We need a test rig for water-driven shape memory alloy muscles, the artificial kind that shorten in hot water and let go in cold. It's for our own experiments, so we build one this year and keep changing things on it. The muscle is part of the job. It should lift up to 2.3 kg of our slotted weights (discs up to 75 mm across, on a 500 g hanger) through 80 mm, rated at 30 N of net pull and 16 mm/s. I want travel resolved to 0.1 mm, the water temperature recorded, and a full hot-cold cycle in under two minutes. We also want to see the alloy while it works, and to swap a muscle with hand tools without taking the frame apart.

The water comes from two open tanks 1 m above the bench, one at 90 °C and one at 15 °C, on hoses with quick-coupling plugs. If the power fails or someone hits stop, hot water must shut off and the muscle must go slack by itself. Supply is a 12 V adapter, and the rig should draw about 18 W at most. Everything, weights included, has to stand on the bench inside a splash guard of 1.2 x 0.8 m and 300 mm high; only the tank hoses and outside cables may leave it. One person carries it, so keep it under 6 kg without weights and water.

Cost matters in a middling way: good bought parts are fine, one-off tooling isn't. It'll be made by a small prototype workshop, with one technician to put it together. They have no budget for moulds and they don't weld.

## Design

**What the muscle has to overcome**

Weights and hanger pull (2.3 + 0.5) × 9.81 = 27.5 N. Tanks 1 m up give 0.1 bar; about half reaches the muscle while water flows, and on a 43 mm bore that is 0.005 MPa × 1,452 mm² = 7 N against shortening. I allow 3 N for the slide's seals. So the hot muscle needs 37.5 N at the end of its stroke, or 40 N for the rated 30 N net. Cold, it must give way to 27.5 + 7 − 3 = 31.5 N. If it is heated while held long, I estimate 92 N, so anchors and brackets are sized for 100 N.

**Decisions**

1. **Coil springs, 24 in parallel.** Straight wire at 4% strain would need 2 m for 80 mm of travel. Springs of 0.5 mm nickel-titanium wire, 3 mm mean diameter and 140 turns fit between brackets 263 mm apart. Hot, each has 25,000 × 0.5⁴ / (8 × 3³ × 140) = 0.052 N/mm. They are still drawn out 35 mm at the end of the stroke, so 24 pull 43 N; twelve would pull 22 N and stall. Shear stress there is 8 × 1.81 × 3 / (π × 0.5³) = 110 MPa.

2. **The weights draw the muscle out again.** Cold, the springs hold about 17 N at 115 mm of extension and the sleeve about 10 N, against 31.5 N. A return spring would add a force that changes with travel, so there is none.

3. **A soft clear sleeve keeps the water in.** A rigid tube with a sliding seal would put the seal's drag into every force reading. The silicone sleeve is 177 mm long when free and 257 mm as fitted, so it does not go slack within the 80 mm stroke. A 0.3 mm thread at 2.5 mm pitch holds its diameter; at 0.1 bar it carries 0.01 × 22.4 × 2.5 = 0.6 N.

4. **Stainless plugs and pinned spring holders.** Each spring tail passes through a printed PA12 holder and is crimped behind it. A 3 mm pin ties the holder to the plug: 100 N over two shear planes is 7 MPa. Water enters through an 8 mm bore past the pin, and a drilling near the top draws off air.

5. **A ball guide under the muscle.** Muscle and cord pull 20 mm apart in height, which makes 0.54 N·m at full load. On plain bushes 50 mm apart that alone gives about 4 N of friction at a coefficient of 0.2, and it changes with the load. A size 20 ball guide drags more evenly. It is far stronger than needed and costs nearly 700 g.

6. **Stops that miss the guide block.** The block's ends are plastic caps and wipers, so they must not take the hit. A dog on the moving bracket runs between two acetal bushes and meets them at −2 and +80 mm. Carriage and hanger, about 3.4 kg at 16 mm/s, bring ½ × 3.4 × 0.016² = 0.4 mJ, so no rubber is needed and the rear stop is a firm zero. At 100 N, 4 mm above the plate, the M4 stop screw sees about 130 MPa in bending.

7. **A frame of 20 x 20 aluminium profile.** The muscle's pull closes through the frame: 100 N, 75 mm above its middle, is 7.5 N·m. A 5 mm base plate 130 mm wide would bend enough between L-bracket and rail to move the muscle's axis by about 1 mm. Profile is stiffer, needs no welding, and lets us move the bridge or add stations along its slots. The L-bracket, 4.76 mm plate 56 mm wide, sees at most 6.5 N·m / 211 mm³ = 31 MPa. The moving bracket's 5 mm wall sees at most 2.3 N·m / 183 mm³ = 13 MPa; whether printed PA12 bears that beside a plug at up to 90 °C is to be tested, and if not, the wall must be thicker.

8. **Weights lifted inside the footprint.** Hanging them over the bench edge would break the splash guard. The cord runs from the carriage under one pulley, over an idler 240 mm up, and down to the hanger. The hanger stands 6 mm above the bench at the start of the 80 mm stroke and 4 mm at the rear stop. The cord is 0.8 mm polyester monofilament, chosen for low stretch and tied to length under full load. The weights clear the load arm's end by 11.5 mm.

9. **The lower pulley reads travel.** It sits on a 600-pulse encoder, read at four counts a pulse: π × 40 / 2,400 = 0.05 mm.

10. **Four solenoid valves, chosen by how they fail.** Hot and bypass are normally closed; cold and return are normally open. Without current, hot water stops and cold water flushes the muscle. The bypass keeps the hot line warm during the cold phase, which shortens the cycle. The valves lift directly, since 0.1 bar is too little to rely on for a piloted type.
11. **A clear cover that travels with the carriage.** The filled sleeve sags onto the springs. If they rub a hole in it while the return valve is shut, 0.1 bar can throw 90 °C water to almost 1 m above the bench, over the 300 mm splash guard. A fixed cover would stand in the way of the arched hose, so a folded sheet of 1 mm polycarbonate hangs on two ears of the moving bracket and runs over the L-bracket. It clears that by 4 mm at each side and 13 mm above, of which play in its slots can take 7. Its sides end 15 mm below the muscle's axis: past a sleeve that hangs 7 mm low on the springs, spray can leave under them at up to 31° and rise 1 m × sin² 31° = 0.27 m. From 60 mm above the bench that makes 0.33 m, over the 0.30 m splash guard, so the sides must become 7 mm longer. It weighs about 55 g and lifts off by hand.

**Hoses, leads and the driver**

- Hoses are 10 x 7 silicone, most ends on 8 mm barbs; the muscle's outlet has a push-in fitting. One arched hose follows the carriage. A temperature probe sits in the outlet elbow.
- Each coil takes 4.3 W / 12 V = 0.36 A through clip leads, so valves can be rearranged.
- The driver stands 360 mm in front of the muscle's axis, away from the fittings. A clamp takes the pull off its valve and sensor plugs. The latching stop button cuts all four coils.

**How each family is made**

- Frame members: sawn from stock profile; square ends, no machining.
- Rail plate, L-bracket, jib: laser-cut from one 4.76 mm aluminium sheet, then drilled. The L-bracket is folded at 6 mm inside radius.
- End plugs and stop bushes: turned; the plugs' cross holes are drilled.
- Moving bracket and spring holders: nylon powder printing, which takes the dog, the cover's ears and the closed spring holes without tooling.
- Driver case, lid and lead clamp: filament printing in PETG.
- Driver board: FR4, etched and drilled.
- Sleeve: cut from soft silicone tube; a last coat of silicone covers the thread wound on it.
- Muscle cover: sawn and slotted from 1 mm clear polycarbonate sheet, then folded cold at 3 mm inside radius.
- Guide, valves, fittings, encoder, pulleys, springs and screws: bought.

**Order of assembly**

1. Slide the T-nuts in before each slot is closed; build the frame from the spine outward.
2. Fit load arm, jib with encoder and pulleys, then uprights and bridge.
3. Bolt the rail to its plate, and the plate and the L-bracket to the frame. Slide the block on and fit the front stop.
4. Build the muscle with its coils closed: holders, ferrules, plugs, pins, bindings, sleeve, thread, ties. Only for winding the thread is it drawn out, until the sleeve is 257 mm long; warming the springs above 50 °C then closes the coils again.
5. With the carriage forward, screw the muscle to the L-bracket, bolt the moving bracket to block and plug, then fit the rear stop.
6. Add fittings, valves, hoses, driver and leads; bleed with cold water.
7. Reeve the cord, set the cover over the muscle and load the hanger.

To change a muscle, tie the cord off to the slack loop on the bridge, drain, lift off the cover, and remove two fittings and four plug screws. The moving bracket stays on, because its dog keeps the block on the rail.

**Check against the brief**

| Target | Verdict |
|---|---|
| One built | Met: no moulds, no welding |
| 2.3 kg through 80 mm | To be tested; by calculation 5.5 N in hand when hot and 4.5 N on the cold return |
| 30 N net | 33 N at the weakest point, by calculation; to be tested |
| 16 mm/s | Missed from cold: an estimated 7 to 9 mm/s while the water heats the springs. 16 mm/s only with the springs already hot, to be tested; guide, stops and encoder cope with it |
| Travel to 0.1 mm | Met: 0.05 mm a count |
| Water temperature | Probe fitted at the outlet and wired to the controller; recording over USB to be tested |
| Cycle under 2 minutes | To be tested; estimate one minute |
| Alloy in view | Met: clear sleeve and cover |
| Muscle swapped with hand tools | Met: two fittings and four plug screws; the frame stays whole |
| Safe without power | Met by valve type; flushing estimated at 20 s, to be tested |
| 12 V, about 18 W | 17.2 W for four coils, plus the controller; to be measured with the wider valves. A normal cycle holds at most two coils, 8.6 W |
| 1.2 x 0.8 m, 300 mm high | Met as drawn: about 1.05 x 0.69 m, 262 mm high; to be measured again with the wider hoses |
| Under 6 kg | To be weighed with the wider hot-water path; without it an estimated 4.9 kg, or about 5.5 kg if every piece is summed |
| Middling cost | Not costed; bought parts and workshop hours are to be added up before release |

Weak spots; I accept only the last, since the brief asks for no force reading:

- Under light loads the cold muscle does not stretch fully; at 1.1 kg I expect about 50 mm. The full 80 mm takes 17 + 10 + 3 − 7 = 23 N, or about 1.85 kg on the hanger. Question to the buyer: must lighter loads travel it too, which would take a second, softer muscle, still to be worked out?
- While the water is still heating the springs, the muscle itself will probably manage only 7 to 9 mm/s. For 16 mm/s hot water must pass up to 16 / 7 = 2.3 times as fast, so hoses, couplings, barbs and valves need a wider bore all the way, into the muscle and out of it; its size has to be worked out together with the coils' pull and within the 18 W, since a wider valve seat is harder to lift. The model below doesn't have this wider path yet, and the rig is not released until it has.
- Full pull at the end of the stroke needs water at about 77 °C in the sleeve. The outlet probe must show that under full load before release; if it doesn't, more hot water has to pass.
- A hot valve coil lifts against little more than 0.1 bar, so the tanks cannot go higher. If it doesn't lift reliably at 0.1 bar in a hot trial, the valve needs a stronger coil.
- The springs can still rub a hole in the sleeve. The cover stops a jet from the sleeve's top, but spray from its underside can rise above the splash guard, and spray that runs along the sleeve can get out past the two brackets. So the cover is to be tried with cold water and a sleeve pricked above and below before hot water is let in, and the rig runs only with the cover on. Before that trial the cover's sides must be made 7 mm longer, which isn't in the model yet; it brings spray from below down to 16° and 0.08 m. If spray still gets past the brackets, the cover's ends must be closed too.
- Cord creep eats into the hanger's 4 mm, so the cord must be tied shorter before the hanger touches the bench.
- Force is known only from the weights, so the guide's drag stays in the reading.

design.py (build123d, millimetres) builds the pieces and their assembly, and ends with product, the parts list, where each made piece names the folder of its shop programs. Its other words: bodies: what moves as one, the first standing still; joins: how the copies of a body hold; joints: a tree, each at 0 in the pose drawn; holds_by: the pair that keeps a setting, or hand, or load; flexible: thin and springy; stops: copies that meet at the end of a range; couples: gears, screws, belts and cables; springs: their two ends; cables: drawn only; order: each copy with the way it comes from, and how far; show: about six seconds of the product at work; beside: lies by the product; in_place: wound, tied or threaded where it sits; yearly: how many are made in a year; spec: the ratings, loads, sizes and flows of such a product; drives: what moves each axis; tools: tool points with their payload. Part 1 of 3:

FILE: design.py
"""Test rig for a water-driven shape memory alloy muscle. X runs along the muscle toward the L-bracket, whose inner face is x = 0."""
import math

from build123d import *


# Pipe threads: major diameter, pitch. R and Rc are tapered to ISO 7 and wedge on their tape; G is parallel to ISO 228 and seals on a face
R12, R38, R18, G14 = (20.955, 1.814), (16.662, 1.337), (9.728, 0.907), (13.157, 1.337)
TAP_DRILL = {3: 2.5, 4: 3.3, G14[0]: 11.8}
CLEARANCE = {3: 3.4, 4: 4.5, 5: 5.5}
DRILL_POINT = 118
PLAY = 0.5  # across laser-cut and printed holes

# Frame of 20 x 20 slot 6 profile
PROFILE, PROFILE_R, CORE_D = 20, 1.5, 4.2
HALF = PROFILE / 2
SLOT = [(3.6, 10), (3.1, 9.5), (3.1, 8.2), (5.5, 8.2), (5.5, 6.6), (2.8, 3.9)]
FRAME_W, END_LEN, UPRIGHT_LEN = 130, 60, 62
END_X, FRONT_X, MIDDLE_X, UPRIGHT_X = 36, -154, -353, -458
TAIL_X = -563  # tail cross member
SIDE_Y = FRAME_W / 2 - HALF
SPINE_LEN = END_X - FRONT_X - PROFILE
SIDE_LEN = FRONT_X - MIDDLE_X - PROFILE
REAR_LEN = MIDDLE_X - TAIL_X - PROFILE
BRIDGE_LEN, BRIDGE_Z, ANCHOR_Y = FRAME_W - 2 * PROFILE, 51, 22
CORD_D, CORD_Z, EYELET_T, EYELET_LEN = 1.5, 1.5, 0.8, 11
CORNER, CORNER_W, CORNER_T, CORNER_HOLE = 20, 17, 3, 12

# Rail plate and guide (HGR20 rail, HGH20CA block with single seals and scrapers)
PLATE_T = 4.76
PLATE_X0, PLATE_X1, PLATE_W, PLATE_R, PLATE_SCREW_Y = -368, -146, 52, 2, 14
RAIL_Z = PROFILE + PLATE_T
RAIL_END, RAIL_LEN, RAIL_H, RAIL_PITCH, RAIL_FIRST, RAIL_SINK = -166, 180, 17.5, 60, 20, 8.5
RAIL_SECTION = [(10, 0), (10, 5), (7.5, 7.5), (7.5, 10.5), (10, 13), (10, 15.5), (8, RAIL_H)]
RAIL_HOLES = [(RAIL_END - RAIL_FIRST - k * RAIL_PITCH, 0) for k in range(3)]
PLATE_HOLES = [(x, s * PLATE_SCREW_Y) for x in (FRONT_X, MIDDLE_X) for s in (-1, 1)]
BLOCK_X, BLOCK_LEN, BLOCK_W, BLOCK_H, BLOCK_GAP = -293, 50.5, 44, 30, 4.6
BLOCK_HOLES = (36, 32)
CAP_LEN, WIPER_LEN = 12, 4
CAP_SCREWS, NIPPLE_Z = [(-16, 14), (16, 14)], 23
BLOCK_TOP = RAIL_Z + BLOCK_H
STROKE = (-2, 80)

# Brackets
AXIS_Z, SPAN = 85, 263
PILOT_D = 22
PLUG_SCREWS = [(-17, -1.5), (17, -1.5)]  # below the axis, so that a plug fits only with its vent upward
L_H, L_W, L_FOOT = 87, 56, 46
L_BEND_R = 6  # least radius for this plate
FOOT_HOLES = [(20, 0), (END_X, -12.5), (END_X, 12.5)]
MOVING_T, MOVING_W, MOVING_H, MOVING_R = 5, 52, 60, 14
MOVING_HEEL, MOVING_TOE, MOVING_FOOT_T, MOVING_SINK = 23, 6, 7, 2
RIB_W, RIB_LEN, RIB_H, LOAD_EYE = 8, 19, 17, (-12, 10.5)  # rib with the eye for the load cord
LOAD_EYE_D, LOAD_EYE_LAND = 4.5, 3  # countersunk from both sides, so that a gauge's hook turns in it
MOVING_HOLES = [(BLOCK_X + BLOCK_HOLES[0] / 2 + SPAN, s * BLOCK_HOLES[1] / 2) for s in (-1, 1)]

# Muscle cover: it hangs by two slots on the moving bracket's ears and runs over the L-bracket; heights count from the muscle's axis
COVER_T, COVER_R, COVER_W, COVER_TOP, COVER_SKIRT, COVER_BACK = 1, 3, 64, 35, 15, 13
EAR_W, EAR_LOW, EAR_TOP, EAR_SEAT = 70, -6, 14, 9  # the thicker seat inside each ear keeps the cover in the middle

# End stops behind the rail: a dog on the moving bracket runs between two bushes, which stand clear of the block and its seals
STOP_D, STOP_H, STOP_BORE, STOP_EDGE = 11, 7.5, 4.2, 6.5
DOG_LEN, DOG_FACE_H, DOG_GAP, DOG_R, DOG_ROOT_R = 10, 10, 1, 6, 0.8
DOG_X = DOG_LEN / 2 - MOVING_HEEL - SPAN
STOP_Y = BLOCK_W / 2 + DOG_GAP + STOP_D / 2
STOP_HOLES = [(DOG_X + end + s * (DOG_LEN + STOP_D) / 2, STOP_Y) for end, s in zip(STROKE, (-1, 1))]

# Load station behind the tail: the cord passes under the encoder's pulley and over an idler, and the test weights hang just clear of the bench
ARM_LEN, PULLEY_X, IDLER_Z, IDLER_REACH = 80, -625, 240, 57
PULLEY_D, PULLEY_RIM, PULLEY_W, PULLEY_HUB_D, PULLEY_HUB_LEN, LOAD_CORD_D = 40, 44, 6, 18, 6, 0.8
PULLEY_Z = BLOCK_TOP + LOAD_EYE[1] + PULLEY_D / 2
IDLER_HOLE, IDLER_HUB_D, IDLER_HUB_LEN = (IDLER_Z - PULLEY_Z, IDLER_REACH), 10, 14
GUARD_W, GUARD_T = 8, 1
ENCODER_D, ENCODER_LEN, ENCODER_PILOT, ENCODER_PILOT_LEN, ENCODER_PCD = 50, 38, 25, 5, 38  # servo flange with three M4
SHAFT_D, SHAFT_LEN, SHAFT_FLAT = 8, 15, 0.5
ENCODER_SCREWS = [(Rot(0, 0, 60 + 120 * k) * Pos(ENCODER_PCD / 2, 0)).position for k in range(3)]
JIB_W, JIB_EDGE, JIB_R = 54, 9, 5
JIB_HOLES = [(HALF - PULLEY_Z, s * (JIB_W / 2 - JIB_EDGE)) for s in (-1, 1)]
HANGER_CLEAR, HANGER_DROP, HANGER_BASE, HANGER_ROD, WEIGHT_SLOT = 6, 105, 13.5, 6, 7
HANGER_EYE_R, HANGER_EYE = 3, 4  # hole and the ring round it
LARGE_WEIGHT, SMALL_WEIGHT = (75, 31), (50, 7.2)  # diameter and height of 1 kg and of 100 g

# Muscle; lengths on a plug count from the face that bears on its bracket
SLEEVE_D, SLEEVE_GAP, SEAM_R, SEAM_ANGLES = 46, 3, 0.5, (120, 60)
SLEEVE_WALL = 1.5  # Shore 00-30, as it is stretched; 2.3 when slack
SLEEVE_LEN = SPAN - 2 * SLEEVE_GAP
SLEEVE_FREE_LEN = SLEEVE_LEN - STROKE[1]  # it is in tension over the whole stroke, and so never buckles
HOOP_D, HOOP_PITCH, HOOP_TURNS = 0.3, 2.5, 94  # clear thread in the wall, which holds the diameter and leaves the length free
HOOP_R = SLEEVE_D / 2 - 2 * HOOP_D
SEAT_D, SEAT_END = SLEEVE_D - 2 * SLEEVE_WALL + 0.4, 18
SPIGOT_D, SPIGOT_LEN = PILOT_D - PLAY, 2
EDGE, LEAD_IN = 0.5, 1
GROOVES, GROOVE_W, GROOVE_DEPTH = (6.5, 11.5), 2, 0.8  # one under each tie
TIE_W, TIE_T, TIE_BORE = 3.6, 1.2, SLEEVE_D - 0.4  # seat and tie squeeze the sleeve's wall by 27%
EYE_D, LUG_END = 12.5, 34.5  # nose of the plug
LUG_D = EYE_D - PLAY
EYE_ROOM = 0.3  # beyond the lug's end, so that the pin alone places the holder
PORT_TAP, PORT_DRILL, BORE_D = 10, 13, 8  # water way, which sends a jet along the middle of the bundle
VENT_D, VENT_AT, VENT_MOUTH_D, VENT_MOUTH_R = 3, 15, 2.5, 18  # draws air off the top of the sleeve, on the wet side of the ties
PLUG_TAP, PLUG_DRILL = 6.5, 8.5  # blind
WASHER_T = 0.5  # under the plug screws on the printed bracket
PIN_D, PIN_LEN, PIN_BORE, PIN_SEAT, PIN_AT = 3, 28, 3.2, 2.9, 27.5  # tight in the holder, free in the lug, and shut in by the binding
HOLDER_D, WAIST_D, HOLDER_AT, HOLDER_LEN, HOLDER_RIM = 32, 29, 22.5, 14, 1.5
BINDING_WIRE, BINDING_PITCH, BINDING_TURNS = 0.8, 0.9, 12
SPRING_CIRCLES = ((12.4, 18), (8.4, 10))  # radius and places; the two places on the pin's line stay empty, which leaves 24 springs
SPRING_HOLES = [(Rot(0, 0, 360 / places * k) * Pos(radius, 0)).position for radius, places in SPRING_CIRCLES for k in range(places) if k % (places // 2)]
SMA_WIRE, SMA_MEAN_D, SMA_TURNS, SMA_COIL_LEN = 0.5, 3, 140, 185  # 70 long when closed
FERRULE_D, FERRULE_LEN = 2.5, 4  # each tail passes through its holder and is crimped behind it
TAIL_WAY, TAIL_SEAT = 1.8, 2  # the way narrows to the wire only in the ferrule's seat, so that the powder comes out
TAIL_AT = HOLDER_AT - FERRULE_LEN
SMA_LEN = SPAN - 2 * TAIL_AT

# Valves: X along the pipe toward the inlet, Z along the coil
VALVE_HALF, THREAD_FROM, VALVE_BORE = 54, 28, 11
SEAT_Z, DIAPHRAGM_Z, DECK_Z, PLUNGER_TOP, SPRING_TOP, VALVE_LIFT = 14, 20, 24, 44, 54, 2.5  # inside of the valve
NORMALLY_OPEN = ("return valve", "cold valve")  # without current the muscle is vented and flushed cold
ARMATURE_Z = 40
SPRING_FLOOR = ARMATURE_Z - (SPRING_TOP - PLUNGER_TOP)
YOKE_T, COIL_H, COIL_D, WINDING_D, GUIDE_D = 1.5, 30, 27, 24, 9
COIL_Z = DECK_Z + YOKE_T
YOKE_TOP = COIL_Z + COIL_H + YOKE_T
SEAT_BORE, LIP_D, LIP_H = 7, 8, 1  # a narrow lip, so that the water loads the tip seal little
PLUNGER_D, GUIDE_BORE, PUSH_ROD_D, PUSH_ROD_SEAT = 7.2, 7.5, 2, 6  # the water passes round the plunger
CONE_D, CONE_TIP, CONE_LEN, POLE_GAP = 6.4, 4, 3.5, 0.2  # plunger and pole meet in a cone, which pulls over the whole lift
FLUX_SLEEVE_D, FLUX_SLEEVE_LEN, WINDING_BORE = 11, 4, 12.4  # steel sleeves in the bobbin's ends lead the flux from the yoke into plunger and pole
FLUX_SLEEVES = (0, COIL_H - FLUX_SLEEVE_LEN)
VALVE_SPRING_D, VALVE_SPRING_WIRE, SPRING_POCKET = 3, 0.25, 3.4
YOKE_SCREWS = [(x, y) for x in (-19.5, 19.5) for y in (-10.5, 10.5)]
TAB_ROOT, TAB_TIP, TAB_Y, TAB_Z, TAB_W, TAB_T = 11.7, 27, 6, 51, 6.3, 0.8  # 6.3 x 0.8 flat tabs
CLIP_AT, CLIP_LEN = 20, 48
REDUCER_AT, REDUCER_LEN, REDUCER_D, BEAD, BEAD_W = 45, 42, 30, 0.5, 2.5
TAPE_LEN, VALVE_TAPE_LEN = 3, 1.5
TAIL_HEX, TAIL_HUB, CAP_NUT_THREAD, CAP_NUT_LEN = 5, 10, (14, 1), 14
HOSE_TAIL_AT = REDUCER_AT + REDUCER_LEN + TAPE_LEN
HOSE_D, HOSE_BORE, BARB_LEN, BARB_BORE, HUB, CLAMP_D, CLAMP_W = 10, 7, 15, 5.5, 8, 14, 9
HOSE_GRIP = HOSE_D - 0.2  # clamp and cap nut squeeze the hose's wall by 27% on its barb
SUPPORT_FLANGE = 0.5  # tube support inside the outlet hose
ELBOW_AT, ELBOW_LEG, SWIVEL_LEN, NUT_MOUTH = 143, 22, 28, 24
TEE_Z = 11  # the tees between two valves are carried by their short hoses
PROBE_AT, PROBE_THREAD = 14, 7  # temperature probe in the elbow of the outlet
VALVES = {  # x, y, heading of the inlet, side to which the coil lies, its lean from upright
    "return valve": (-88, -126, -20, 1, 70),
    "cold valve": (16, 87, -19, 1, 52),
    "bypass valve": (-686, 147, 33, -1, 76),
    "hot valve": (-358, 236, 153, 1, 80),
}

# Valve driver
DRIVER_AT = (0, -360)
CASE_L, CASE_W, CASE_H, CASE_R, CASE_WALL, LID_T, LID_SINK = 106, 64, 44, 5, 2.4, 5, 2
LID_SCREWS = [(x * (CASE_L / 2 - CASE_R), y * (CASE_W / 2 - CASE_R)) for x in (-1, 1) for y in (-1, 1)]
BOARD_L, BOARD_W, BOARD_T, BOARD_Z, BOARD_HOLE = 84, 58, 1.6, 11, 3.2
BOARD_SCREWS = [(x, y) for x in (-38, 38) for y in (-25, 25)]
BOARD_TOP = BOARD_Z + BOARD_T
SOCKET_X = {"bypass valve": -6, "hot valve": 5, "return valve": 16, "cold valve": 27}
SOCKET_PITCH, SOCKET_DEPTH, SOCKET_H, PLUG_LEN = 3.81, 8, 7.2, 9  # MC 1,5 header and plug
SOCKET_Y = BOARD_W / 2 - SOCKET_DEPTH
SENSOR_X, SENSOR_POLES = -23, 5
HEADERS = [*((x, 2) for x in SOCKET_X.values()), (SENSOR_X, SENSOR_POLES)]
JACK_X, JACK_LEN, JACK_AXIS, USB_X = 24, 13.7, 6.5, -24.5  # 5.5 x 2.1 barrel socket
JACK_LEGS = [Pos(0, JACK_LEN), Pos(0, JACK_LEN - 6), Pos(4.7, JACK_LEN - 3) * Rot(0, 0, 90)]
STOP_SOCKET, STOP_PITCH = (0, -22), 2.5  # XH header
BUTTON_AT, BUTTON_D, BUTTON_TRAVEL = (10, -4), 16, 3
LEAD_D, LEAD_Z = 1.6, BOARD_TOP + 4
RELIEF_AT, RELIEF_L, RELIEF_W, RELIEF_T, RELIEF_PITCH = (-0.5, 60), 67, 10, 3, 22
RELIEF_GRIP = 0.75  # the lead clamp grips the insulation
RELIEF_Z = LEAD_Z + RELIEF_GRIP * LEAD_D / 2
RELIEF_SCREWS = [(RELIEF_AT[0] + k * RELIEF_PITCH, RELIEF_AT[1]) for k in (-1, 0, 1)]
ENCODER_LEAD, PROBE_LEAD = (-28.5, 4), (-16.5, 2.5)  # place under the clamp and diameter

BASE = (Align.CENTER, Align.CENTER, Align.MIN)
TOP = (Align.CENTER, Align.CENTER, Align.MAX)
X, Y, Z = Vector(1, 0, 0), Vector(0, 1, 0), Vector(0, 0, 1)


def place(origin, x_dir, z_dir):
    return Plane(origin, x_dir, z_dir).location


def both_sides(half):
    return [*half, *((-u, v) for u, v in reversed(half))]


def section(points, plane=Plane.XZ):
    """A closed outline on a plane: (radius, z) for a revolve about Z."""
    with BuildSketch(plane) as sketch:
        Polygon(*points, align=None)
    return sketch.sketch


def ring(bore, outside, z0, z1):
    return section([(bore / 2, z0), (outside / 2, z0), (outside / 2, z1), (bore / 2, z1)])


def hexagon(across_flats, z):
    with BuildSketch(Plane.XY.offset(z)) as sketch:
        RegularPolygon(across_flats / 2, 6, major_radius=False)
    return sketch.sketch


def turned(points):
    with BuildPart() as part:
        revolve(section(points), Axis.Z)
    return part.part


def drilled(d, depth):
    """The room that a twist drill leaves, from z = 0 upward."""
    return turned([(0, 0), (d / 2, 0), (d / 2, depth), (0, depth + d / 2 / math.tan(math.radians(DRILL_POINT / 2)))])


# ---------------------------------------------------------------- Frame


def profile_section():
    with BuildSketch() as sketch:
        RectangleRounded(PROFILE, PROFILE, PROFILE_R)
        with PolarLocations(0, 4):
            Polygon(*reversed(both_sides(SLOT)), align=None, mode=Mode.SUBTRACT)
        Circle(CORE_D / 2, mode=Mode.SUBTRACT)
    return sketch.sketch


def profile(length):
    with BuildPart() as part:
        extrude(profile_section(), length / 2, both=True)
    return part.part


def make_spine():
    return profile(SPINE_LEN)


def make_end_member():
    return profile(END_LEN)


def make_cross_member():
    return profile(FRAME_W)


def make_side_member():
    return profile(SIDE_LEN)


def make_rear_member():
    return profile(REAR_LEN)


def make_upright():
    return profile(UPRIGHT_LEN)


def make_bridge():
    return profile(BRIDGE_LEN)


def make_load_arm():
    return profile(ARM_LEN)


def make_corner_bracket():
    with BuildPart() as part:
        extrude(section([(0, 0), (CORNER, 0), (CORNER, CORNER_T), (CORNER_T, CORNER), (0, CORNER)]), CORNER_W / 2, both=True)
        with Locations((CORNER_T, 0, CORNER_T)):
            Box(CORNER, CORNER_W - 4, CORNER, align=(Align.MIN, Align.CENTER, Align.MIN), mode=Mode.SUBTRACT)
        with Locations(Pos(CORNER_HOLE, 0, 0), Pos(0, 0, CORNER_HOLE) * Rot(0, 90, 0)):
            Hole(CLEARANCE[5] / 2, CORNER_T)
    return part.part


def make_t_nut(d):
    """Slides along X in a slot 6; z = 0 is the profile's face."""
    with BuildPart() as part:
        extrude(section(both_sides([(3.2, -5.3), (5.1, -3.3), (5.1, -1.8), (2.9, -1.8), (2.9, -0.6)]), Plane.YZ), 5, both=True)
        Hole(d / 2)
    return part.part


def make_cord_eyelet():
    with BuildPart() as part:
        Cylinder(4.5, EYELET_T, align=BASE)
        Box(3.4, EYELET_LEN, EYELET_T, align=(Align.CENTER, Align.MIN, Align.MIN))
        Hole(2.15)
        with Locations(Pos(0, EYELET_LEN, CORD_Z) * Rot(-90, 0, 0)):
            Cylinder(1.4, 6, align=TOP)  # crimped onto the cord
            Hole(CORD_D / 2, 6)
    return part.part


def make_rail_plate():
    (rear, _), (front, _) = STOP_HOLES
    with BuildPart() as part:
        with BuildSketch() as outline:
            with Locations(((PLATE_X0 + PLATE_X1) / 2, 0)):
                Rectangle(PLATE_X1 - PLATE_X0, PLATE_W)
            with Locations(((rear + front) / 2, 0)):  # ledge for the end stops
                Rectangle(front - rear + 2 * STOP_EDGE, STOP_Y + STOP_EDGE, align=(Align.CENTER, Align.MIN))
            fillet(outline.vertices(), PLATE_R)
        extrude(amount=PLATE_T)
        for holes, d in ((PLATE_HOLES, CLEARANCE[4]), (RAIL_HOLES, CLEARANCE[5]), (STOP_HOLES, 4)):
            with Locations(*holes):
                Hole(d / 2)
    return part.part


def make_l_bracket():
    with BuildPart() as part:
        with BuildSketch(Plane.XZ) as side:
            Polygon((0, 0), (L_FOOT, 0), (L_FOOT, PLATE_T), (PLATE_T, PLATE_T), (PLATE_T, L_H), (0, L_H), align=None)
            fillet(side.vertices().sort_by_distance((PLATE_T, PLATE_T, 0))[0], L_BEND_R)
            fillet(side.vertices().sort_by_distance((0, 0, 0))[0], L_BEND_R + PLATE_T)
        extrude(amount=L_W / 2, both=True)
        fillet(part.edges().filter_by(Axis.X).group_by(Axis.Z)[-1] + part.edges().filter_by(Axis.Z).group_by(Axis.X)[-1], PLATE_R)
        with Locations(*FOOT_HOLES):
            Hole(CLEARANCE[4] / 2)
        extrude(plug_holes(AXIS_Z - PROFILE), PLATE_T, mode=Mode.SUBTRACT)
    return part.part


def plug_holes(height):
    """The pilot and the two screw holes by which a bracket takes an end plug."""
    with BuildSketch(Plane.YZ) as sketch:
        with Locations((0, height)):
            Circle(PILOT_D / 2)
            with Locations(*PLUG_SCREWS):
                Circle(CLEARANCE[3] / 2)
    return sketch.sketch


# ---------------------------------------------------------------- Guide and carriage


def make_rail():
    with BuildPart() as part:
        extrude(section(both_sides(RAIL_SECTION), Plane.YZ), RAIL_LEN, dir=-X)
        with Locations(*[(x - RAIL_END, y, RAIL_H) for x, y in RAIL_HOLES]):
            CounterBoreHole(3, 4.75, RAIL_SINK)
    return part.part


def saddle(width, top, bevel, play):
    """The section of a part that straddles the rail."""
    with BuildSketch() as way:
        Polygon(*both_sides(RAIL_SECTION), align=None)
        offset(amount=play, kind=Kind.INTERSECTION)
    with BuildSketch(Plane.YZ) as sketch:
        Polygon(*both_sides([(width / 2, BLOCK_GAP), (width / 2, top - bevel), (width / 2 - bevel, top)]), align=None)
        add(way.sketch, mode=Mode.SUBTRACT)
    return sketch.sketch


def make_guide_block():
    with BuildPart() as part:
        extrude(saddle(BLOCK_W, BLOCK_H, 0.5, 0.03), BLOCK_LEN / 2, both=True)
        with Locations(*[(0, s * BLOCK_W / 2, BLOCK_H - 6) for s in (-1, 1)]):
            Box(BLOCK_LEN, 1.6, BLOCK_H, align=TOP, mode=Mode.SUBTRACT)  # relief under the reference edges
        with Locations((0, 0, BLOCK_H)), GridLocations(*BLOCK_HOLES, 2, 2):
            Hole(2.5, 6.5)
        for s in (-1, 1):
            with Locations(Plane.YZ.offset(s * BLOCK_LEN / 2)), Locations(*CAP_SCREWS):
                Hole(1.5, 6)
    return part.part


def cap_holes(nipple_d):
    with BuildSketch(Plane.YZ) as sketch:
        with Locations(*CAP_SCREWS):
            Circle(CLEARANCE[3] / 2)
        with Locations((0, NIPPLE_Z)):
            Circle(nipple_d / 2)
    return sketch.sketch


def make_return_cap():
    with BuildPart() as part:
        extrude(saddle(BLOCK_W - 1, BLOCK_H - 0.7, 3, 0.4), CAP_LEN, dir=X)
        extrude(cap_holes(6), CAP_LEN, mode=Mode.SUBTRACT)
    return part.part


def make_wiper():
    with BuildPart() as part:
        extrude(saddle(BLOCK_W - 2, BLOCK_H - 1.5, 3, 0.1), WIPER_LEN, dir=X)
        extrude(cap_holes(6.2), WIPER_LEN, mode=Mode.SUBTRACT)
    return part.part


def make_grease_nipple():
    with BuildPart() as part:
        Cylinder(3, 10, align=TOP)
        extrude(hexagon(8, 0), 3)
        revolve(section([(0, 3), (2.2, 3), (2.2, 5.5), (3.2, 7), (3.2, 8), (2, 10), (0, 10)]), Axis.Z)
    return part.part


def make_stop_bush():
    with BuildPart() as part:
        Cylinder(STOP_D / 2, STOP_H, align=BASE)
        chamfer(part.edges().sort_by(Axis.Z)[-1], EDGE)
        Hole(STOP_BORE / 2)
    return part.part


def make_moving_bracket():
    axis = AXIS_Z - BLOCK_TOP
    inner, outer, face, tip = STOP_Y - STOP_D / 2, STOP_Y + STOP_D / 2, DOG_LEN - MOVING_HEEL, DOG_GAP - BLOCK_H
    with BuildPart() as part:
        with BuildSketch(Plane.XZ) as rib:
            Rectangle(RIB_LEN, RIB_H, align=(Align.MAX, Align.MIN))
            fillet(rib.vertices().sort_by_distance((-RIB_LEN, RIB_H, 0))[0], 6)
        extrude(amount=RIB_W / 2, both=True)
        with Locations(*[Plane((LOAD_EYE[0], s * RIB_W / 2, LOAD_EYE[1]), z_dir=s * Y) for s in (-1, 1)]):
            CounterSinkHole(LOAD_EYE_D / 2, (LOAD_EYE_D + RIB_W - LOAD_EYE_LAND) / 2, RIB_W, 90)
        with BuildSketch(Plane.YZ) as wall:
            Polygon(*both_sides([(BLOCK_W / 2, 0), (BLOCK_W / 2, 16), (MOVING_W / 2, axis + 6), (MOVING_W / 2, MOVING_H)]), align=None)
            fillet(wall.vertices().group_by(Axis.Y)[-2], 30)
            fillet(wall.vertices().group_by(Axis.Y)[-1], MOVING_R)
        extrude(amount=-MOVING_T)
        cheek = (COVER_W - PLAY - BLOCK_W) / 2
        with Locations((0, 0, axis + EAR_LOW)):  # ears for the muscle cover
            Box(MOVING_T, EAR_W, EAR_TOP - EAR_LOW, align=(Align.MAX, Align.CENTER, Align.MIN))
        with Locations(*[(0, s * (BLOCK_W + cheek) / 2, axis + EAR_LOW) for s in (-1, 1)]):
            Box(EAR_SEAT, cheek, EAR_TOP - EAR_LOW, align=(Align.MAX, Align.CENTER, Align.MIN))
        with BuildSketch() as foot:
            with Locations(((MOVING_TOE - MOVING_HEEL) / 2, 0)):
                Rectangle(MOVING_HEEL + MOVING_TOE, BLOCK_W)
            fillet(foot.vertices().group_by(Axis.X)[0].sort_by(Axis.Y)[0], 7)
        extrude(amount=MOVING_FOOT_T)
        with BuildSketch(Plane.YZ) as dog:  # stop dog, which reaches down beside the block
            Polygon((BLOCK_W / 2, 0), (inner, 0), (inner, tip), (outer, tip), (outer, MOVING_FOOT_T), (BLOCK_W / 2, MOVING_FOOT_T), align=None)
            fillet(dog.vertices().sort_by_distance((inner, 0, 0))[0], DOG_ROOT_R)
            fillet(dog.vertices().sort_by_distance((outer, MOVING_FOOT_T, 0))[0], DOG_R)
        extrude(amount=-MOVING_HEEL)
        with BuildSketch(Plane.XZ) as taper:
            Polygon((face, tip), (0, tip), (0, -DOG_ROOT_R), (face, tip + DOG_FACE_H), align=None)
            fillet(taper.vertices().sort_by_distance((face, tip + DOG_FACE_H, 0))[0], DOG_R)
        extrude(amount=-outer, mode=Mode.SUBTRACT)
        for s in (-1, 1):  # gussets beside the sleeve
            extrude(section([(0, MOVING_FOOT_T), (MOVING_TOE, MOVING_FOOT_T), (0, 19)], Plane.XZ.offset(s * BLOCK_W / 2)), 3, dir=s * Y)
        with BuildSketch(Plane.YZ):  # room for the sleeve's ties
            with Locations((0, axis)):
                Circle(SLEEVE_D / 2 + TIE_T + 1)
        extrude(amount=MOVING_TOE, mode=Mode.SUBTRACT)
        with Locations((0, 0, MOVING_FOOT_T)), Locations(*MOVING_HOLES):
            CounterBoreHole(CLEARANCE[5] / 2, 4.5, MOVING_SINK)
        extrude(plug_holes(axis), -MOVING_T, mode=Mode.SUBTRACT)
    return part.part


# ---------------------------------------------------------------- Load station


def make_jib():
    """The origin is on the encoder's axis; X points up, and Y away from the frame."""
    foot, side, head, nose = JIB_HOLES[0][0] - JIB_EDGE, JIB_W / 2, IDLER_HOLE[0] + JIB_EDGE, IDLER_REACH + JIB_EDGE
    knee = head - 2 * JIB_EDGE - (nose - side)
    with BuildPart() as part:
        with BuildSketch() as outline:
            Polygon((foot, -side), (head - JIB_W, -side), (head, side), (head, nose), (head - 2 * JIB_EDGE, nose), (knee, side), (foot, side), align=None)
            fillet(outline.vertices(), JIB_R)
        extrude(amount=PLATE_T)
        Hole((ENCODER_PILOT + PLAY) / 2)
        with Locations(*ENCODER_SCREWS, *JIB_HOLES):
            Hole(CLEARANCE[4] / 2)
        with Locations(IDLER_HOLE):
            Hole(CLEARANCE[5] / 2)
    return part.part


def make_encoder():
    """z = 0 is the flange's face, and the shaft points to -Z."""
    with BuildPart() as part:
        Cylinder(ENCODER_D / 2, ENCODER_LEN, align=BASE)
        chamfer(part.edges().filter_by(GeomType.CIRCLE), LEAD_IN)
        Cylinder(ENCODER_PILOT / 2, ENCODER_PILOT_LEN, align=TOP)
        with Locations((0, 0, ENCODER_LEN)):
            Cylinder(5, 6, align=BASE)  # cable gland
        Cylinder(SHAFT_D / 2 + 0.03, ENCODER_LEN, mode=Mode.SUBTRACT)
        with Locations(*ENCODER_SCREWS):
            Hole(2, 7)
    return part.part


def make_encoder_shaft():
    tip = -ENCODER_PILOT_LEN - SHAFT_LEN
    with BuildPart() as part:
        with Locations((0, 0, tip)):
            Cylinder(SHAFT_D / 2, ENCODER_LEN / 2 - tip - PLAY, align=BASE)
        chamfer(part.edges().sort_by(Axis.Z)[0], 0.3)
        with Locations((SHAFT_D / 2, 0, tip)):
            Box(2 * SHAFT_FLAT, SHAFT_D, SHAFT_LEN - 1, align=BASE, mode=Mode.SUBTRACT)
    return part.part


def sheave(bore):
    """z = 0 is the groove's middle."""
    root, rim, side = (PULLEY_D - LOAD_CORD_D) / 2, PULLEY_RIM / 2, PULLEY_W / 2
    return turned([(bore / 2, -side), (rim, -side), (rim, 1 - side), (root, -0.4), (root, 0.4), (rim, side - 1), (rim, side), (bore / 2, side)])


def make_pulley():
    with BuildPart() as part:
        add(sheave(SHAFT_D))
        revolve(ring(SHAFT_D, PULLEY_HUB_D, PULLEY_W / 2, PULLEY_W / 2 + PULLEY_HUB_LEN), Axis.Z)
        with Locations(Pos(PULLEY_HUB_D / 2, 0, (PULLEY_W + PULLEY_HUB_LEN) / 2) * Rot(0, 90, 0)):
            Hole(1.5, PULLEY_HUB_D / 2)
    return part.part


def make_idler():
    return sheave(IDLER_HUB_D + 0.06)


def make_idler_hub():
    """With the guard that keeps a slack cord in the groove."""
    inside, outside, tip = PULLEY_RIM / 2 + PLAY, PULLEY_RIM / 2 + PLAY + GUARD_T, -PULLEY_W / 2
    with BuildPart() as part:
        guard = [(0, HALF), (0, HALF - GUARD_T), (inside, HALF - GUARD_T), (inside, tip), (outside, tip), (outside, HALF)]
        extrude(section(guard, Plane.YZ), GUARD_W / 2, both=True)
        with Locations((0, 0, HALF)):
            Cylinder(IDLER_HUB_D / 2, IDLER_HUB_LEN, align=TOP)
        Hole(2.5)
    return part.part


def make_hanger():
    """The origin is in the eye, where the cord is tied."""
    with BuildPart() as part:
        with Locations((0, 0, -HANGER_DROP)):
            Cylinder(LARGE_WEIGHT[0] / 2, HANGER_BASE, align=TOP)
        chamfer(part.edges().filter_by(GeomType.CIRCLE), EDGE)
        with Locations((0, 0, -HANGER_DROP)):
            Cylinder(HANGER_ROD / 2, HANGER_DROP - 8, align=BASE)
        with BuildSketch(Plane.YZ):
            with Locations((0, -HANGER_EYE_R)):
                Circle(HANGER_EYE_R + HANGER_EYE)
                Circle(HANGER_EYE_R, mode=Mode.SUBTRACT)
        extrude(amount=1.5, both=True)
    return part.part


def make_weight(d, high):
    with BuildPart() as part:
        Cylinder(d / 2, high, align=BASE)
        chamfer(part.edges().filter_by(GeomType.CIRCLE), EDGE)
        with BuildSketch():
            SlotCenterPoint((d / 2, 0), (0, 0), WEIGHT_SLOT)
        extrude(amount=high, mode=Mode.SUBTRACT)
    return part.part


# ---------------------------------------------------------------- Muscle

PLUG_BACK = [(SPIGOT_D / 2 - EDGE, -SPIGOT_LEN), (SPIGOT_D / 2, EDGE - SPIGOT_LEN), (SPIGOT_D / 2, 0), (SEAT_D / 2 - EDGE, 0), (SEAT_D / 2, LEAD_IN)]
PLUG_NOSE = [(SEAT_D / 2, SEAT_END - LEAD_IN), (SEAT_D / 2 - EDGE, SEAT_END), (LUG_D / 2, SEAT_END), (LUG_D / 2, LUG_END - EDGE), (LUG_D / 2 - EDGE, LUG_END)]


def make_end_plug():
    with BuildPart() as part:
        revolve(section([(0, -SPIGOT_LEN), *PLUG_BACK, *PLUG_NOSE, (0, LUG_END)]), Axis.Z)
        for z in GROOVES:
            revolve(ring(SEAT_D - 2 * GROOVE_DEPTH, SEAT_D + 1, z - GROOVE_W / 2, z + GROOVE_W / 2), Axis.Z, mode=Mode.SUBTRACT)
        Hole(BORE_D / 2)
        port, pilot = drilled(TAP_DRILL[G14[0]], PORT_DRILL), drilled(TAP_DRILL[3], PLUG_DRILL)
        with Locations((0, 0, -SPIGOT_LEN)):
            add(port, mode=Mode.SUBTRACT)
            Cylinder(G14[0] / 2, PORT_TAP, align=BASE, mode=Mode.SUBTRACT)  # G1/4 port
        with Locations(*PLUG_SCREWS):
            add(pilot, mode=Mode.SUBTRACT)
            Cylinder(1.5, PLUG_TAP, align=BASE, mode=Mode.SUBTRACT)
        with Locations(Pos(0, 0, PIN_AT) * Rot(0, 90, 0)):
            Hole(PIN_BORE / 2)
        with Locations(Pos(0, 0, VENT_AT) * Rot(-90, 0, 0)):
            Cylinder(VENT_D / 2, SEAT_D, align=BASE, mode=Mode.SUBTRACT)
        with Locations((0, VENT_MOUTH_R, VENT_AT)):
            Cylinder(VENT_MOUTH_D / 2, SEAT_END, align=BASE, mode=Mode.SUBTRACT)
    return part.part


def make_spring_holder():
    """A spool whose eye takes the plug's lug, with a closed hole for each spring's tail."""
    narrow, wide = (SMA_WIRE + PLAY) / 2, TAIL_WAY / 2
    way = turned([(0, 0), (narrow, 0), (narrow, TAIL_SEAT), (wide, TAIL_SEAT + LEAD_IN), (wide, HOLDER_LEN - EDGE), (wide + EDGE, HOLDER_LEN), (0, HOLDER_LEN)])
    with BuildPart() as part:
        Cylinder(HOLDER_D / 2, HOLDER_LEN, align=BASE)
        revolve(ring(WAIST_D, HOLDER_D + 1, HOLDER_RIM, HOLDER_LEN - HOLDER_RIM), Axis.Z, mode=Mode.SUBTRACT)
        Cylinder(EYE_D / 2, LUG_END + EYE_ROOM - HOLDER_AT, align=BASE, mode=Mode.SUBTRACT)
        chamfer(part.edges().group_by(Axis.Z)[0].sort_by(SortBy.RADIUS)[0], EDGE)
        Hole(BORE_D / 2)
        with Locations(*SPRING_HOLES):
            add(way, mode=Mode.SUBTRACT)
        with Locations(Pos(0, 0, PIN_AT - HOLDER_AT) * Rot(0, 90, 0)):
            Hole(PIN_SEAT / 2)
    return part.part


def make_anchor_pin():
    with BuildPart() as part:
        Cylinder(PIN_D / 2, PIN_LEN, align=BASE)
        chamfer(part.edges().filter_by(GeomType.CIRCLE), 0.3)
    return part.part


def wire_along(edges, d, bore=0):
    path = Wire(edges)
    with BuildPart() as part:
        with BuildSketch(Plane(edges[0] @ 0, z_dir=edges[0] % 0)):
            Circle(d / 2)
            if bore:
                Circle(bore / 2, mode=Mode.SUBTRACT)
        sweep(path=path, clean=False)
    return part.part


def fine_wire(edges, d):
    with BuildPart() as part:
        with BuildSketch(Plane(edges[0] @ 0, z_dir=edges[0] % 0)):
            RegularPolygon(d / 2, 6)
        sweep(path=Wire(edges), clean=False)
    return part.part


def coils(radius, pitch, turns, start, run=10):
    return [Edge.make_helix(pitch, run * pitch, radius).moved(Pos(0, 0, start + k * pitch)) for k in range(0, turns, run)]


def make_copper_binding():
    """One layer of soft wire, which shuts the holder's pin hole."""
    with BuildPart() as part:
        with BuildSketch(Plane.XZ):
            with Locations((WAIST_D / 2, 0)):
                Rectangle(BINDING_WIRE / 3, BINDING_TURNS * BINDING_PITCH, align=(Align.MIN, Align.CENTER))
            with Locations((WAIST_D / 2 + BINDING_PITCH / 2, 0)), GridLocations(0, BINDING_PITCH, 1, BINDING_TURNS):
                Circle(BINDING_WIRE / 2)
        revolve(axis=Axis.Z)
    return part.part


def make_sma_spring():
    """Stretched cold. Both straight tails lie on the coil's axis."""
    tail, radius = (SMA_LEN - SMA_COIL_LEN) / 2, SMA_MEAN_D / 2
    turns = coils(radius, SMA_COIL_LEN / SMA_TURNS, SMA_TURNS, tail)
    first, last = Edge.make_line((0, 0, 0), (0, 0, tail - 2)), Edge.make_line((0, 0, SMA_LEN - tail + 2), (0, 0, SMA_LEN))
    bends = [Edge.make_spline([a @ 1, b @ 0], [a % 1, b % 0]) for a, b in ((first, turns[0]), (turns[-1], last))]
    return fine_wire([first, bends[0], *turns, bends[1], last], SMA_WIRE)


def tube(bore, outside, z0, z1):
    with BuildPart() as part:
        revolve(ring(bore, outside, z0, z1), Axis.Z)
    return part.part


def make_ferrule():
    return tube(SMA_WIRE, FERRULE_D, 0, FERRULE_LEN)


def make_sleeve():
    """As it is fitted, stretched from SLEEVE_FREE_LEN."""
    with BuildPart() as part:
        with BuildSketch():
            Circle(SLEEVE_D / 2)
            for angle in SEAM_ANGLES:
                with PolarLocations(SLEEVE_D / 2 - SEAM_R / 2, 1, angle):
                    Circle(SEAM_R)
            Circle(SLEEVE_D / 2 - SLEEVE_WALL, mode=Mode.SUBTRACT)
        extrude(amount=SLEEVE_LEN)
    return part.part


def make_hoop_thread():
    """Wound on the stretched sleeve from seat to seat, and covered by its last coat of silicone."""
    sides = [Vector((-1) ** k * HOOP_R, 0, k * HOOP_PITCH / 2) for k in range(2 * HOOP_TURNS + 1)]
    return fine_wire([Edge.make_tangent_arc(a, Z.cross(a), b) for a, b in zip(sides, sides[1:])], HOOP_D)


def make_sleeve_tie():
    with BuildPart() as part:
        revolve(ring(TIE_BORE, TIE_BORE + 2 * TIE_T, -TIE_W / 2, TIE_W / 2), Axis.Z)
        with Locations((SLEEVE_D / 2 + 2.4, 0, 0)):
            Box(4.4, 6, 6)
    return part.part


def arch(width, top, radius):
    """The muscle cover's section, inside or outside."""
    with BuildSketch(Plane.YZ.offset(-COVER_BACK)) as sketch:
        with Locations((0, -COVER_SKIRT)):
            Rectangle(width, top + COVER_SKIRT, align=(Align.CENTER, Align.MIN))
        fillet(sketch.vertices().group_by(Axis.Y)[-1], radius)
    return sketch.sketch


def make_muscle_cover():
    """The origin is on the muscle's axis, at the moving bracket's face."""
    length = COVER_BACK + SPAN + PLATE_T
    with BuildPart() as part:
        extrude(arch(COVER_W + 2 * COVER_T, COVER_TOP + COVER_T, COVER_R + COVER_T), length, dir=X)
        extrude(arch(COVER_W, COVER_TOP, COVER_R), length, dir=X, mode=Mode.SUBTRACT)
        with Locations((-MOVING_T / 2, 0, -COVER_SKIRT)):  # slots for the ears
            Box(MOVING_T + PLAY, EAR_W, COVER_SKIRT + EAR_TOP, align=BASE, mode=Mode.SUBTRACT)
    return part.part


# ---------------------------------------------------------------- Solenoid valve


def make_valve_body():
    crest, pitch = R12[0] / 2, R12[1]
    ridges = [(THREAD_FROM + k * pitch / 2, crest - (k + 1) % 2) for k in range(18)]
    port = [(0, 8.5), (THREAD_FROM, 8.5), *ridges, (VALVE_HALF - 1, crest), (VALVE_HALF, crest - 1), (VALVE_HALF, 0)]
    with BuildPart() as part:
        revolve(section(both_sides(port[1:])), Axis.X)
        revolve(section(both_sides([(8, 10), (10, 8.4), (10, 0)])), Axis.X)
        with Locations((0, 0, 4)):
            Cylinder(13, SEAT_Z, align=BASE)  # bowl
        with Locations((0, 0, DECK_Z)):
            Box(68, 34, 9, align=TOP)  # deck
        extrude(section(both_sides([(THREAD_FROM - 1, 6), (THREAD_FROM - 1, 16)])), 5, both=True)  # web
        for x in (-THREAD_FROM + 2.5, THREAD_FROM - 2.5):  # ribs
            extrude(section(both_sides([(7, 2), (17, DECK_Z - 9)]), Plane.YZ.offset(x)), 2, both=True)
        with Locations(Pos(6, 0, 0) * Rot(0, 90, 0), Pos(4, 0, 0) * Rot(0, -90, 0)):
            Cylinder(VALVE_BORE / 2, 60, align=BASE, mode=Mode.SUBTRACT)
        revolve(section([(0, 0), (SEAT_BORE / 2, 0), (SEAT_BORE / 2, SEAT_Z), (LIP_D / 2, SEAT_Z), (LIP_D / 2, SEAT_Z - LIP_H), (5.5, SEAT_Z - LIP_H), (5.5, 8),
                         (11, 8), (11, DIAPHRAGM_Z), (13.5, DIAPHRAGM_Z), (13.5, DECK_Z), (0, DECK_Z)]), Axis.Z, mode=Mode.SUBTRACT)
        with Locations((8.3, 0, 0)):
            Box(4, 7, 9, align=BASE, mode=Mode.SUBTRACT)  # way from the inlet up to the chamber
        with Locations((0, 0, DECK_Z)), Locations(*YOKE_SCREWS):
            Hole(1.25, 7.5)
    return part.part


def make_strainer():
    with BuildPart() as part:
        revolve(ring(VALVE_BORE - 1.6, VALVE_BORE, 0, 4), Axis.Z)
        with PolarLocations(0, 2, angular_range=180):
            Box(VALVE_BORE - 1, 0.6, 1, align=BASE)  # bars that carry the gauze
    return part.part


def make_diaphragm():
    return turned([(2.55, 0), (13.4, 0), (13.4, 1.5), (11, 1.5), (10.5, 0.6), (2.55, 0.6)])


def guide_cap(bore):
    top, seat = YOKE_TOP + 1, DIAPHRAGM_Z + 1.25
    inside = [(0, YOKE_TOP), *bore, (bore[-1][0], seat + 1.2)]
    return turned([(0, top), *inside, (10.5, seat + 1.2), (10.5, seat), (13.45, seat), (13.45, DECK_Z), (GUIDE_D / 2, DECK_Z), (GUIDE_D / 2, top)])


def make_guide_cap():
    return guide_cap([(GUIDE_BORE / 2, YOKE_TOP)])


def make_pole_cap():
    """The guide cap of a normally open valve: pole piece and spring lie below the armature."""
    return guide_cap([(GUIDE_BORE / 2, YOKE_TOP), (GUIDE_BORE / 2, DECK_Z), (GUIDE_BORE / 2 - 0.25, DECK_Z)])  # its mouth is staked under the pole piece


def pole_face(z, way):
    """The hollow cone that takes a plunger's nose, from the spring's pocket outward."""
    return [(SPRING_POCKET / 2, z), (CONE_TIP / 2 + 0.05, z), (CONE_D / 2 + 0.05, z + way * CONE_LEN), (GUIDE_BORE / 2, z + way * CONE_LEN)]


def plunger_nose(z, way):
    return [(CONE_TIP / 2, z), (CONE_D / 2, z + way * CONE_LEN), (PLUNGER_D / 2, z + way * CONE_LEN)]


def make_pole_piece():
    """Pressed into the end of the guide cap; it draws the plunger off the seat."""
    return turned([(0, SPRING_TOP), (SPRING_POCKET / 2, SPRING_TOP), *pole_face(PLUNGER_TOP + VALVE_LIFT, -1), (GUIDE_BORE / 2, YOKE_TOP), (0, YOKE_TOP)])


def make_bored_pole_piece():
    """Pressed into the mouth of the pole cap. The tip seal seats before the push plunger meets it."""
    way = PUSH_ROD_D / 2 + 0.1
    return turned([(way, DECK_Z), (way, SPRING_FLOOR), (SPRING_POCKET / 2, SPRING_FLOOR), *pole_face(ARMATURE_Z - VALVE_LIFT - POLE_GAP, 1), (GUIDE_BORE / 2, DECK_Z)])


def make_tip_seal():
    with BuildPart() as part:
        Cylinder(6.5, 1.5, align=BASE)
    return part.part


def make_plunger():
    """With the insert that carries the diaphragm's middle and the tip seal."""
    foot = SEAT_Z + 1.3
    return turned([(0, foot), (6.5, foot), (6.5, foot + 1.5), (2.5, foot + 1.5), (2.5, DECK_Z), (PLUNGER_D / 2, DECK_Z), *reversed(plunger_nose(PLUNGER_TOP, -1)), (0, PLUNGER_TOP)])


def make_push_plunger():
    """The armature of a normally open valve, which the coil draws down toward the seat."""
    rod, floor = PUSH_ROD_D / 2, ARMATURE_Z + PUSH_ROD_SEAT
    return turned([(0, floor), (rod, floor), (rod, ARMATURE_Z), *plunger_nose(ARMATURE_Z, 1), (PLUNGER_D / 2, YOKE_TOP), (0, YOKE_TOP)])


def make_push_rod():
    """Not magnetic. It is staked into the push plunger, passes through the pole piece and carries the tip seal."""
    foot, rod, top = SEAT_Z + 1.3 + VALVE_LIFT, PUSH_ROD_D / 2, ARMATURE_Z + PUSH_ROD_SEAT
    return turned([(0, foot), (6.5, foot), (6.5, foot + 1.5), (2.5, foot + 1.5), (2.5, DECK_Z - PLAY), (rod, DECK_Z - PLAY), (rod, top), (0, top)])


def make_plunger_spring():
    """Free length 15, 14 coils: it presses a plunger onto its seat, or holds a push plunger off it."""
    return tube(VALVE_SPRING_D - 2 * VALVE_SPRING_WIRE, VALVE_SPRING_D, 0, SPRING_TOP - PLUNGER_TOP)


def make_bobbin():
    with BuildPart() as part:
        revolve(ring(GUIDE_D, WINDING_D, 0, COIL_H), Axis.Z)
        add(make_winding(), mode=Mode.SUBTRACT)
        for z in FLUX_SLEEVES:
            revolve(ring(GUIDE_D, FLUX_SLEEVE_D, z, z + FLUX_SLEEVE_LEN), Axis.Z, mode=Mode.SUBTRACT)
    return part.part


def make_flux_sleeve():
    return tube(GUIDE_D, FLUX_SLEEVE_D, 0, FLUX_SLEEVE_LEN)


def make_winding():
    return tube(WINDING_BORE, WINDING_D, 1.5, COIL_H - 1.5)  # 1700 turns of 0.25 wire


def make_coil():
    with BuildPart() as part:
        with Locations((12, 0, COIL_H)):
            Box(12, 21, 9.5, align=TOP)
        fillet(part.edges().filter_by(Axis.X), 1.5)
        Cylinder(COIL_D / 2, COIL_H, align=BASE)
        Hole(WINDING_D / 2)
        with Locations(*[(14, s * TAB_Y, TAB_Z - COIL_Z) for s in (-1, 1)]):
            Box(16, TAB_W, TAB_T, mode=Mode.SUBTRACT)
    return part.part


def make_coil_tab():
    with BuildPart() as part:
        Box(TAB_TIP - TAB_ROOT, TAB_W, TAB_T, align=(Align.MIN, Align.CENTER, Align.CENTER))
        chamfer(part.edges().filter_by(Axis.Z).group_by(Axis.X)[-1], 1)
    return part.part


def make_yoke():
    back, top = -COIL_D / 2 - 1.5, YOKE_T + COIL_H
    with BuildPart() as part:
        with BuildSketch():
            RectangleRounded(46, 28, 3)
        extrude(amount=YOKE_T)
        with BuildSketch(Plane.XZ) as strap:
            Polygon((back - YOKE_T, 0), (back, 0), (back, top), (13, top), (13, top + YOKE_T), (back - YOKE_T, top + YOKE_T), align=None)
            fillet(strap.vertices().sort_by_distance((back - YOKE_T, top + YOKE_T, 0))[0], YOKE_T)
        extrude(amount=COIL_D / 2, both=True)
        Hole(GUIDE_D / 2)
        with Locations(*YOKE_SCREWS):
            Hole(1.4, YOKE_T)
    return part.part


def make_clip():
    with BuildPart() as part:
        jaw = [(8, TAB_T / 2), (0, TAB_T / 2), (0, 1.4), (12, 2.8), (30, 2.8), (36, 1), (CLIP_LEN, 1)]
        extrude(section([*jaw, *((x, -z) for x, z in reversed(jaw))]), 2.2, both=True)
        with Locations((36, 0, 0)), GridLocations(0, 4, 1, 2):
            Box(CLIP_LEN, 2, 6, align=(Align.MIN, Align.CENTER, Align.CENTER), mode=Mode.SUBTRACT)  # crimp for the lead
    return part.part


def make_boot():
    with BuildPart() as part:
        for x, wide, high in ((5, 7.5, 8), (14, 8.5, 10), (23, 9.5, 12), (31, 10.5, 13.5), (40, 7.5, 9), (CLIP_LEN, 4, 4.4)):
            with BuildSketch(Plane.YZ.offset(x)):
                Ellipse(wide / 2, high / 2)
        loft()
        add(make_clip(), mode=Mode.SUBTRACT)
        Box(16, TAB_W + 0.3, 2 * TAB_T, mode=Mode.SUBTRACT)
    return part.part


# ---------------------------------------------------------------- Plumbing


def make_reducer():
    big, small = REDUCER_D / 2 - BEAD, 12
    with BuildPart() as part:
        with BuildSketch(Plane.XZ) as wall:
            Polygon((R12[0] / 2, 0), (big - BEAD, 0), (big + BEAD, 1), (big + BEAD, BEAD_W), (big, BEAD_W + BEAD), (big, 18), (small, 27),
                    (small, REDUCER_LEN - BEAD_W - BEAD), (small + BEAD, REDUCER_LEN - BEAD_W), (small + BEAD, REDUCER_LEN - 1), (small - BEAD, REDUCER_LEN),
                    (R38[0] / 2, REDUCER_LEN), (R38[0] / 2, 27), (R12[0] / 2, 20), align=None)
            fillet(wall.vertices().filter_by(lambda v: v.X > 11 and 10 < v.Y < 30), 14)
        revolve(axis=Axis.Z)
        for radius, z in ((big, 9), (small, 34)):  # pads for the wrench
            with Locations((0, 0, z)), PolarLocations(radius - 0.6, 2, 90):
                Box(2, 7, 9)
    return part.part

def barb(start, hub=13):
    """A hose barb along +Z from a hub that ends at start."""
    return turned([(0, 0), (hub / 2, 0), (hub / 2, start), (3.8, start), (3.8, start + BARB_LEN - 5), (4, start + BARB_LEN - 5), (3.3, start + BARB_LEN), (0, start + BARB_LEN)])


def push_on_end():
    """With its cap nut, which grips the arched hose."""
    with BuildPart() as part:
        revolve(section([(0, 0), (6, 0), (6, 9), (7.4, 10), (7.4, NUT_MOUTH + 3), (6.5, NUT_MOUTH + 4), (5.1, NUT_MOUTH + 4), (5.1, NUT_MOUTH), (0, NUT_MOUTH)]), Axis.Z)
        extrude(hexagon(15, 12), NUT_MOUTH - 12)
    return part.part


def probe_port():
    return turned([(0, 0), (6.8, 0), (6.8, PROBE_AT), (R18[0] / 2, PROBE_AT), (R18[0] / 2, PROBE_AT - PROBE_THREAD - 1), (0, PROBE_AT - PROBE_THREAD - 1)])


def tank_socket():
    """The socket of a quick coupling, for a tank's hose."""
    return turned([(0, 0), (6, 0), (6, 10), (7.5, 11), (7.5, 20), (8, 20), (8, 23.5), (7.5, 24), (5.5, 24), (5.5, 14), (0, 14)])


def fitting(legs):
    """A forged body with a leg in each of the given directions, drilled to the middle."""
    with BuildPart() as part:
        Cylinder(CLAMP_D / 2, CLAMP_D, rotation=(0, 90, 0))
        for way, leg in legs:
            with Locations(Plane((0, 0, 0), z_dir=way)):
                add(leg)
        for way, _ in legs:
            with Locations(Plane(-3 * way, z_dir=way)):
                Cylinder(BARB_BORE / 2 + 0.1 * way.Z, 60, align=BASE, mode=Mode.SUBTRACT)
    return part.part


def make_port_tee():
    return fitting([(X, barb(HUB)), (-X, barb(HUB)), (Z, tank_socket())])


def make_mixing_tee():
    return fitting([(X, barb(HUB)), (-X, barb(HUB)), (Z, push_on_end())])


def make_hose_elbow():
    return fitting([(-X, barb(HUB)), (Z, barb(ELBOW_LEG)), (X, probe_port())])


def make_water_probe():
    """z = 0 is the port's face."""
    with BuildPart() as part:
        Cylinder(R18[0] / 2, PROBE_THREAD, align=TOP)
        Cylinder(1.5, PROBE_AT - BARB_BORE / 2, align=TOP)
        Cylinder(3, 12, align=BASE)
        Cylinder(R18[0] / 2, 2, align=BASE)
        extrude(hexagon(12, 2), 5)
    return part.part


def make_cold_coupling():
    return fitting([(-X, barb(HUB)), (X, tank_socket())])


def make_swivel_elbow():
    with BuildPart() as stem:
        Cylinder(6.5, SWIVEL_LEN, align=BASE)
        extrude(hexagon(17, SWIVEL_LEN - 9), 9)
        with Locations((0, 0, SWIVEL_LEN)):
            Cylinder(G14[0] / 2, 7.5, align=BASE)
    return fitting([(X, stem.part), (Z, push_on_end())])


def make_push_in_fitting():
    with BuildPart() as part:
        Cylinder(G14[0] / 2, 7.5, align=TOP)
        extrude(hexagon(17, 0), 9)
        Cylinder(8, 12, align=BASE)
        revolve(section([(0, -8), (4, -8), (4, 1), (HOSE_D / 2 - 0.2, 1), (HOSE_D / 2 - 0.2, 9), (6, 9), (6, 12), (0, 12)]), Axis.Z, mode=Mode.SUBTRACT)
    return part.part


def make_release_collar():
    return turned([(5.1, 9), (6, 9), (6, 13), (8.3, 13), (8.8, 13.5), (8.8, 15), (8, 15.8), (5.1, 15.8)])


def make_hose_tail():
    with BuildPart() as part:
        Cylinder(R38[0] / 2, 12, align=TOP)
        extrude(hexagon(19, 0), TAIL_HEX)
        add(barb(TAIL_HUB, CAP_NUT_THREAD[0]))
        Hole(BARB_BORE / 2)
        Cylinder(5.5, 12, align=TOP, mode=Mode.SUBTRACT)
    return part.part


def make_cap_nut():
    with BuildPart() as part:
        extrude(hexagon(17, 0), CAP_NUT_LEN)
        revolve(section([(0, 0), (8.3, 0), (10, 1), (10, CAP_NUT_LEN - 3), (7, CAP_NUT_LEN), (0, CAP_NUT_LEN)]), Axis.Z, mode=Mode.INTERSECT)
        Hole(HOSE_GRIP / 2)
        Cylinder(CAP_NUT_THREAD[0] / 2, TAIL_HUB - TAIL_HEX + 1, align=BASE, mode=Mode.SUBTRACT)
    return part.part


def make_thread_tape(d, length):
    return tube(d, d + 1.2, 0, length)


def make_tube_support():
    """Keeps the soft hose round under the push-in fitting's seal and claws."""
    return turned([(3, 0), (4.6, 0), (4.6, SUPPORT_FLANGE), (HOSE_BORE / 2, SUPPORT_FLANGE), (HOSE_BORE / 2, 15), (3, 15)])


def make_hose_clamp():
    with BuildPart() as part:
        revolve(ring(HOSE_GRIP, CLAMP_D, 0, CLAMP_W), Axis.Z)
        with Locations((CLAMP_D / 2 + 1.5, 0, CLAMP_W / 2)):
            Box(6, 6, 7)
        with Locations(Pos(CLAMP_D / 2 + 2, 3, CLAMP_W / 2) * Rot(-90, 0, 0)):
            Cylinder(1.5, 8.5, align=TOP)
            Cylinder(2.7, 3, align=BASE)
            with Locations((0, 0, 3)):
                Box(0.8, 6, 2.4, mode=Mode.SUBTRACT)
    return part.part


def make_hose(start, through, end):
    """A hose as it lies, about its first end; it is straight where it sits on a fitting."""
    a, b = Plane(start), Plane(end)
    if a.z_dir == -b.z_dir:
        return wire_along([Edge.make_line((0, 0, 0), b.origin - a.origin)], HOSE_D, HOSE_BORE)
    first = Edge.make_line((0, 0, 0), a.z_dir * BARB_LEN)
    last = Edge.make_line(b.origin - a.origin + b.z_dir * BARB_LEN, b.origin - a.origin)
    run = Edge.make_spline([first @ 1, *(Vector(p) - a.origin for p in through), last @ 0], [a.z_dir, -b.z_dir], scale=False)
    return wire_along([first, run, last], HOSE_D, HOSE_BORE)
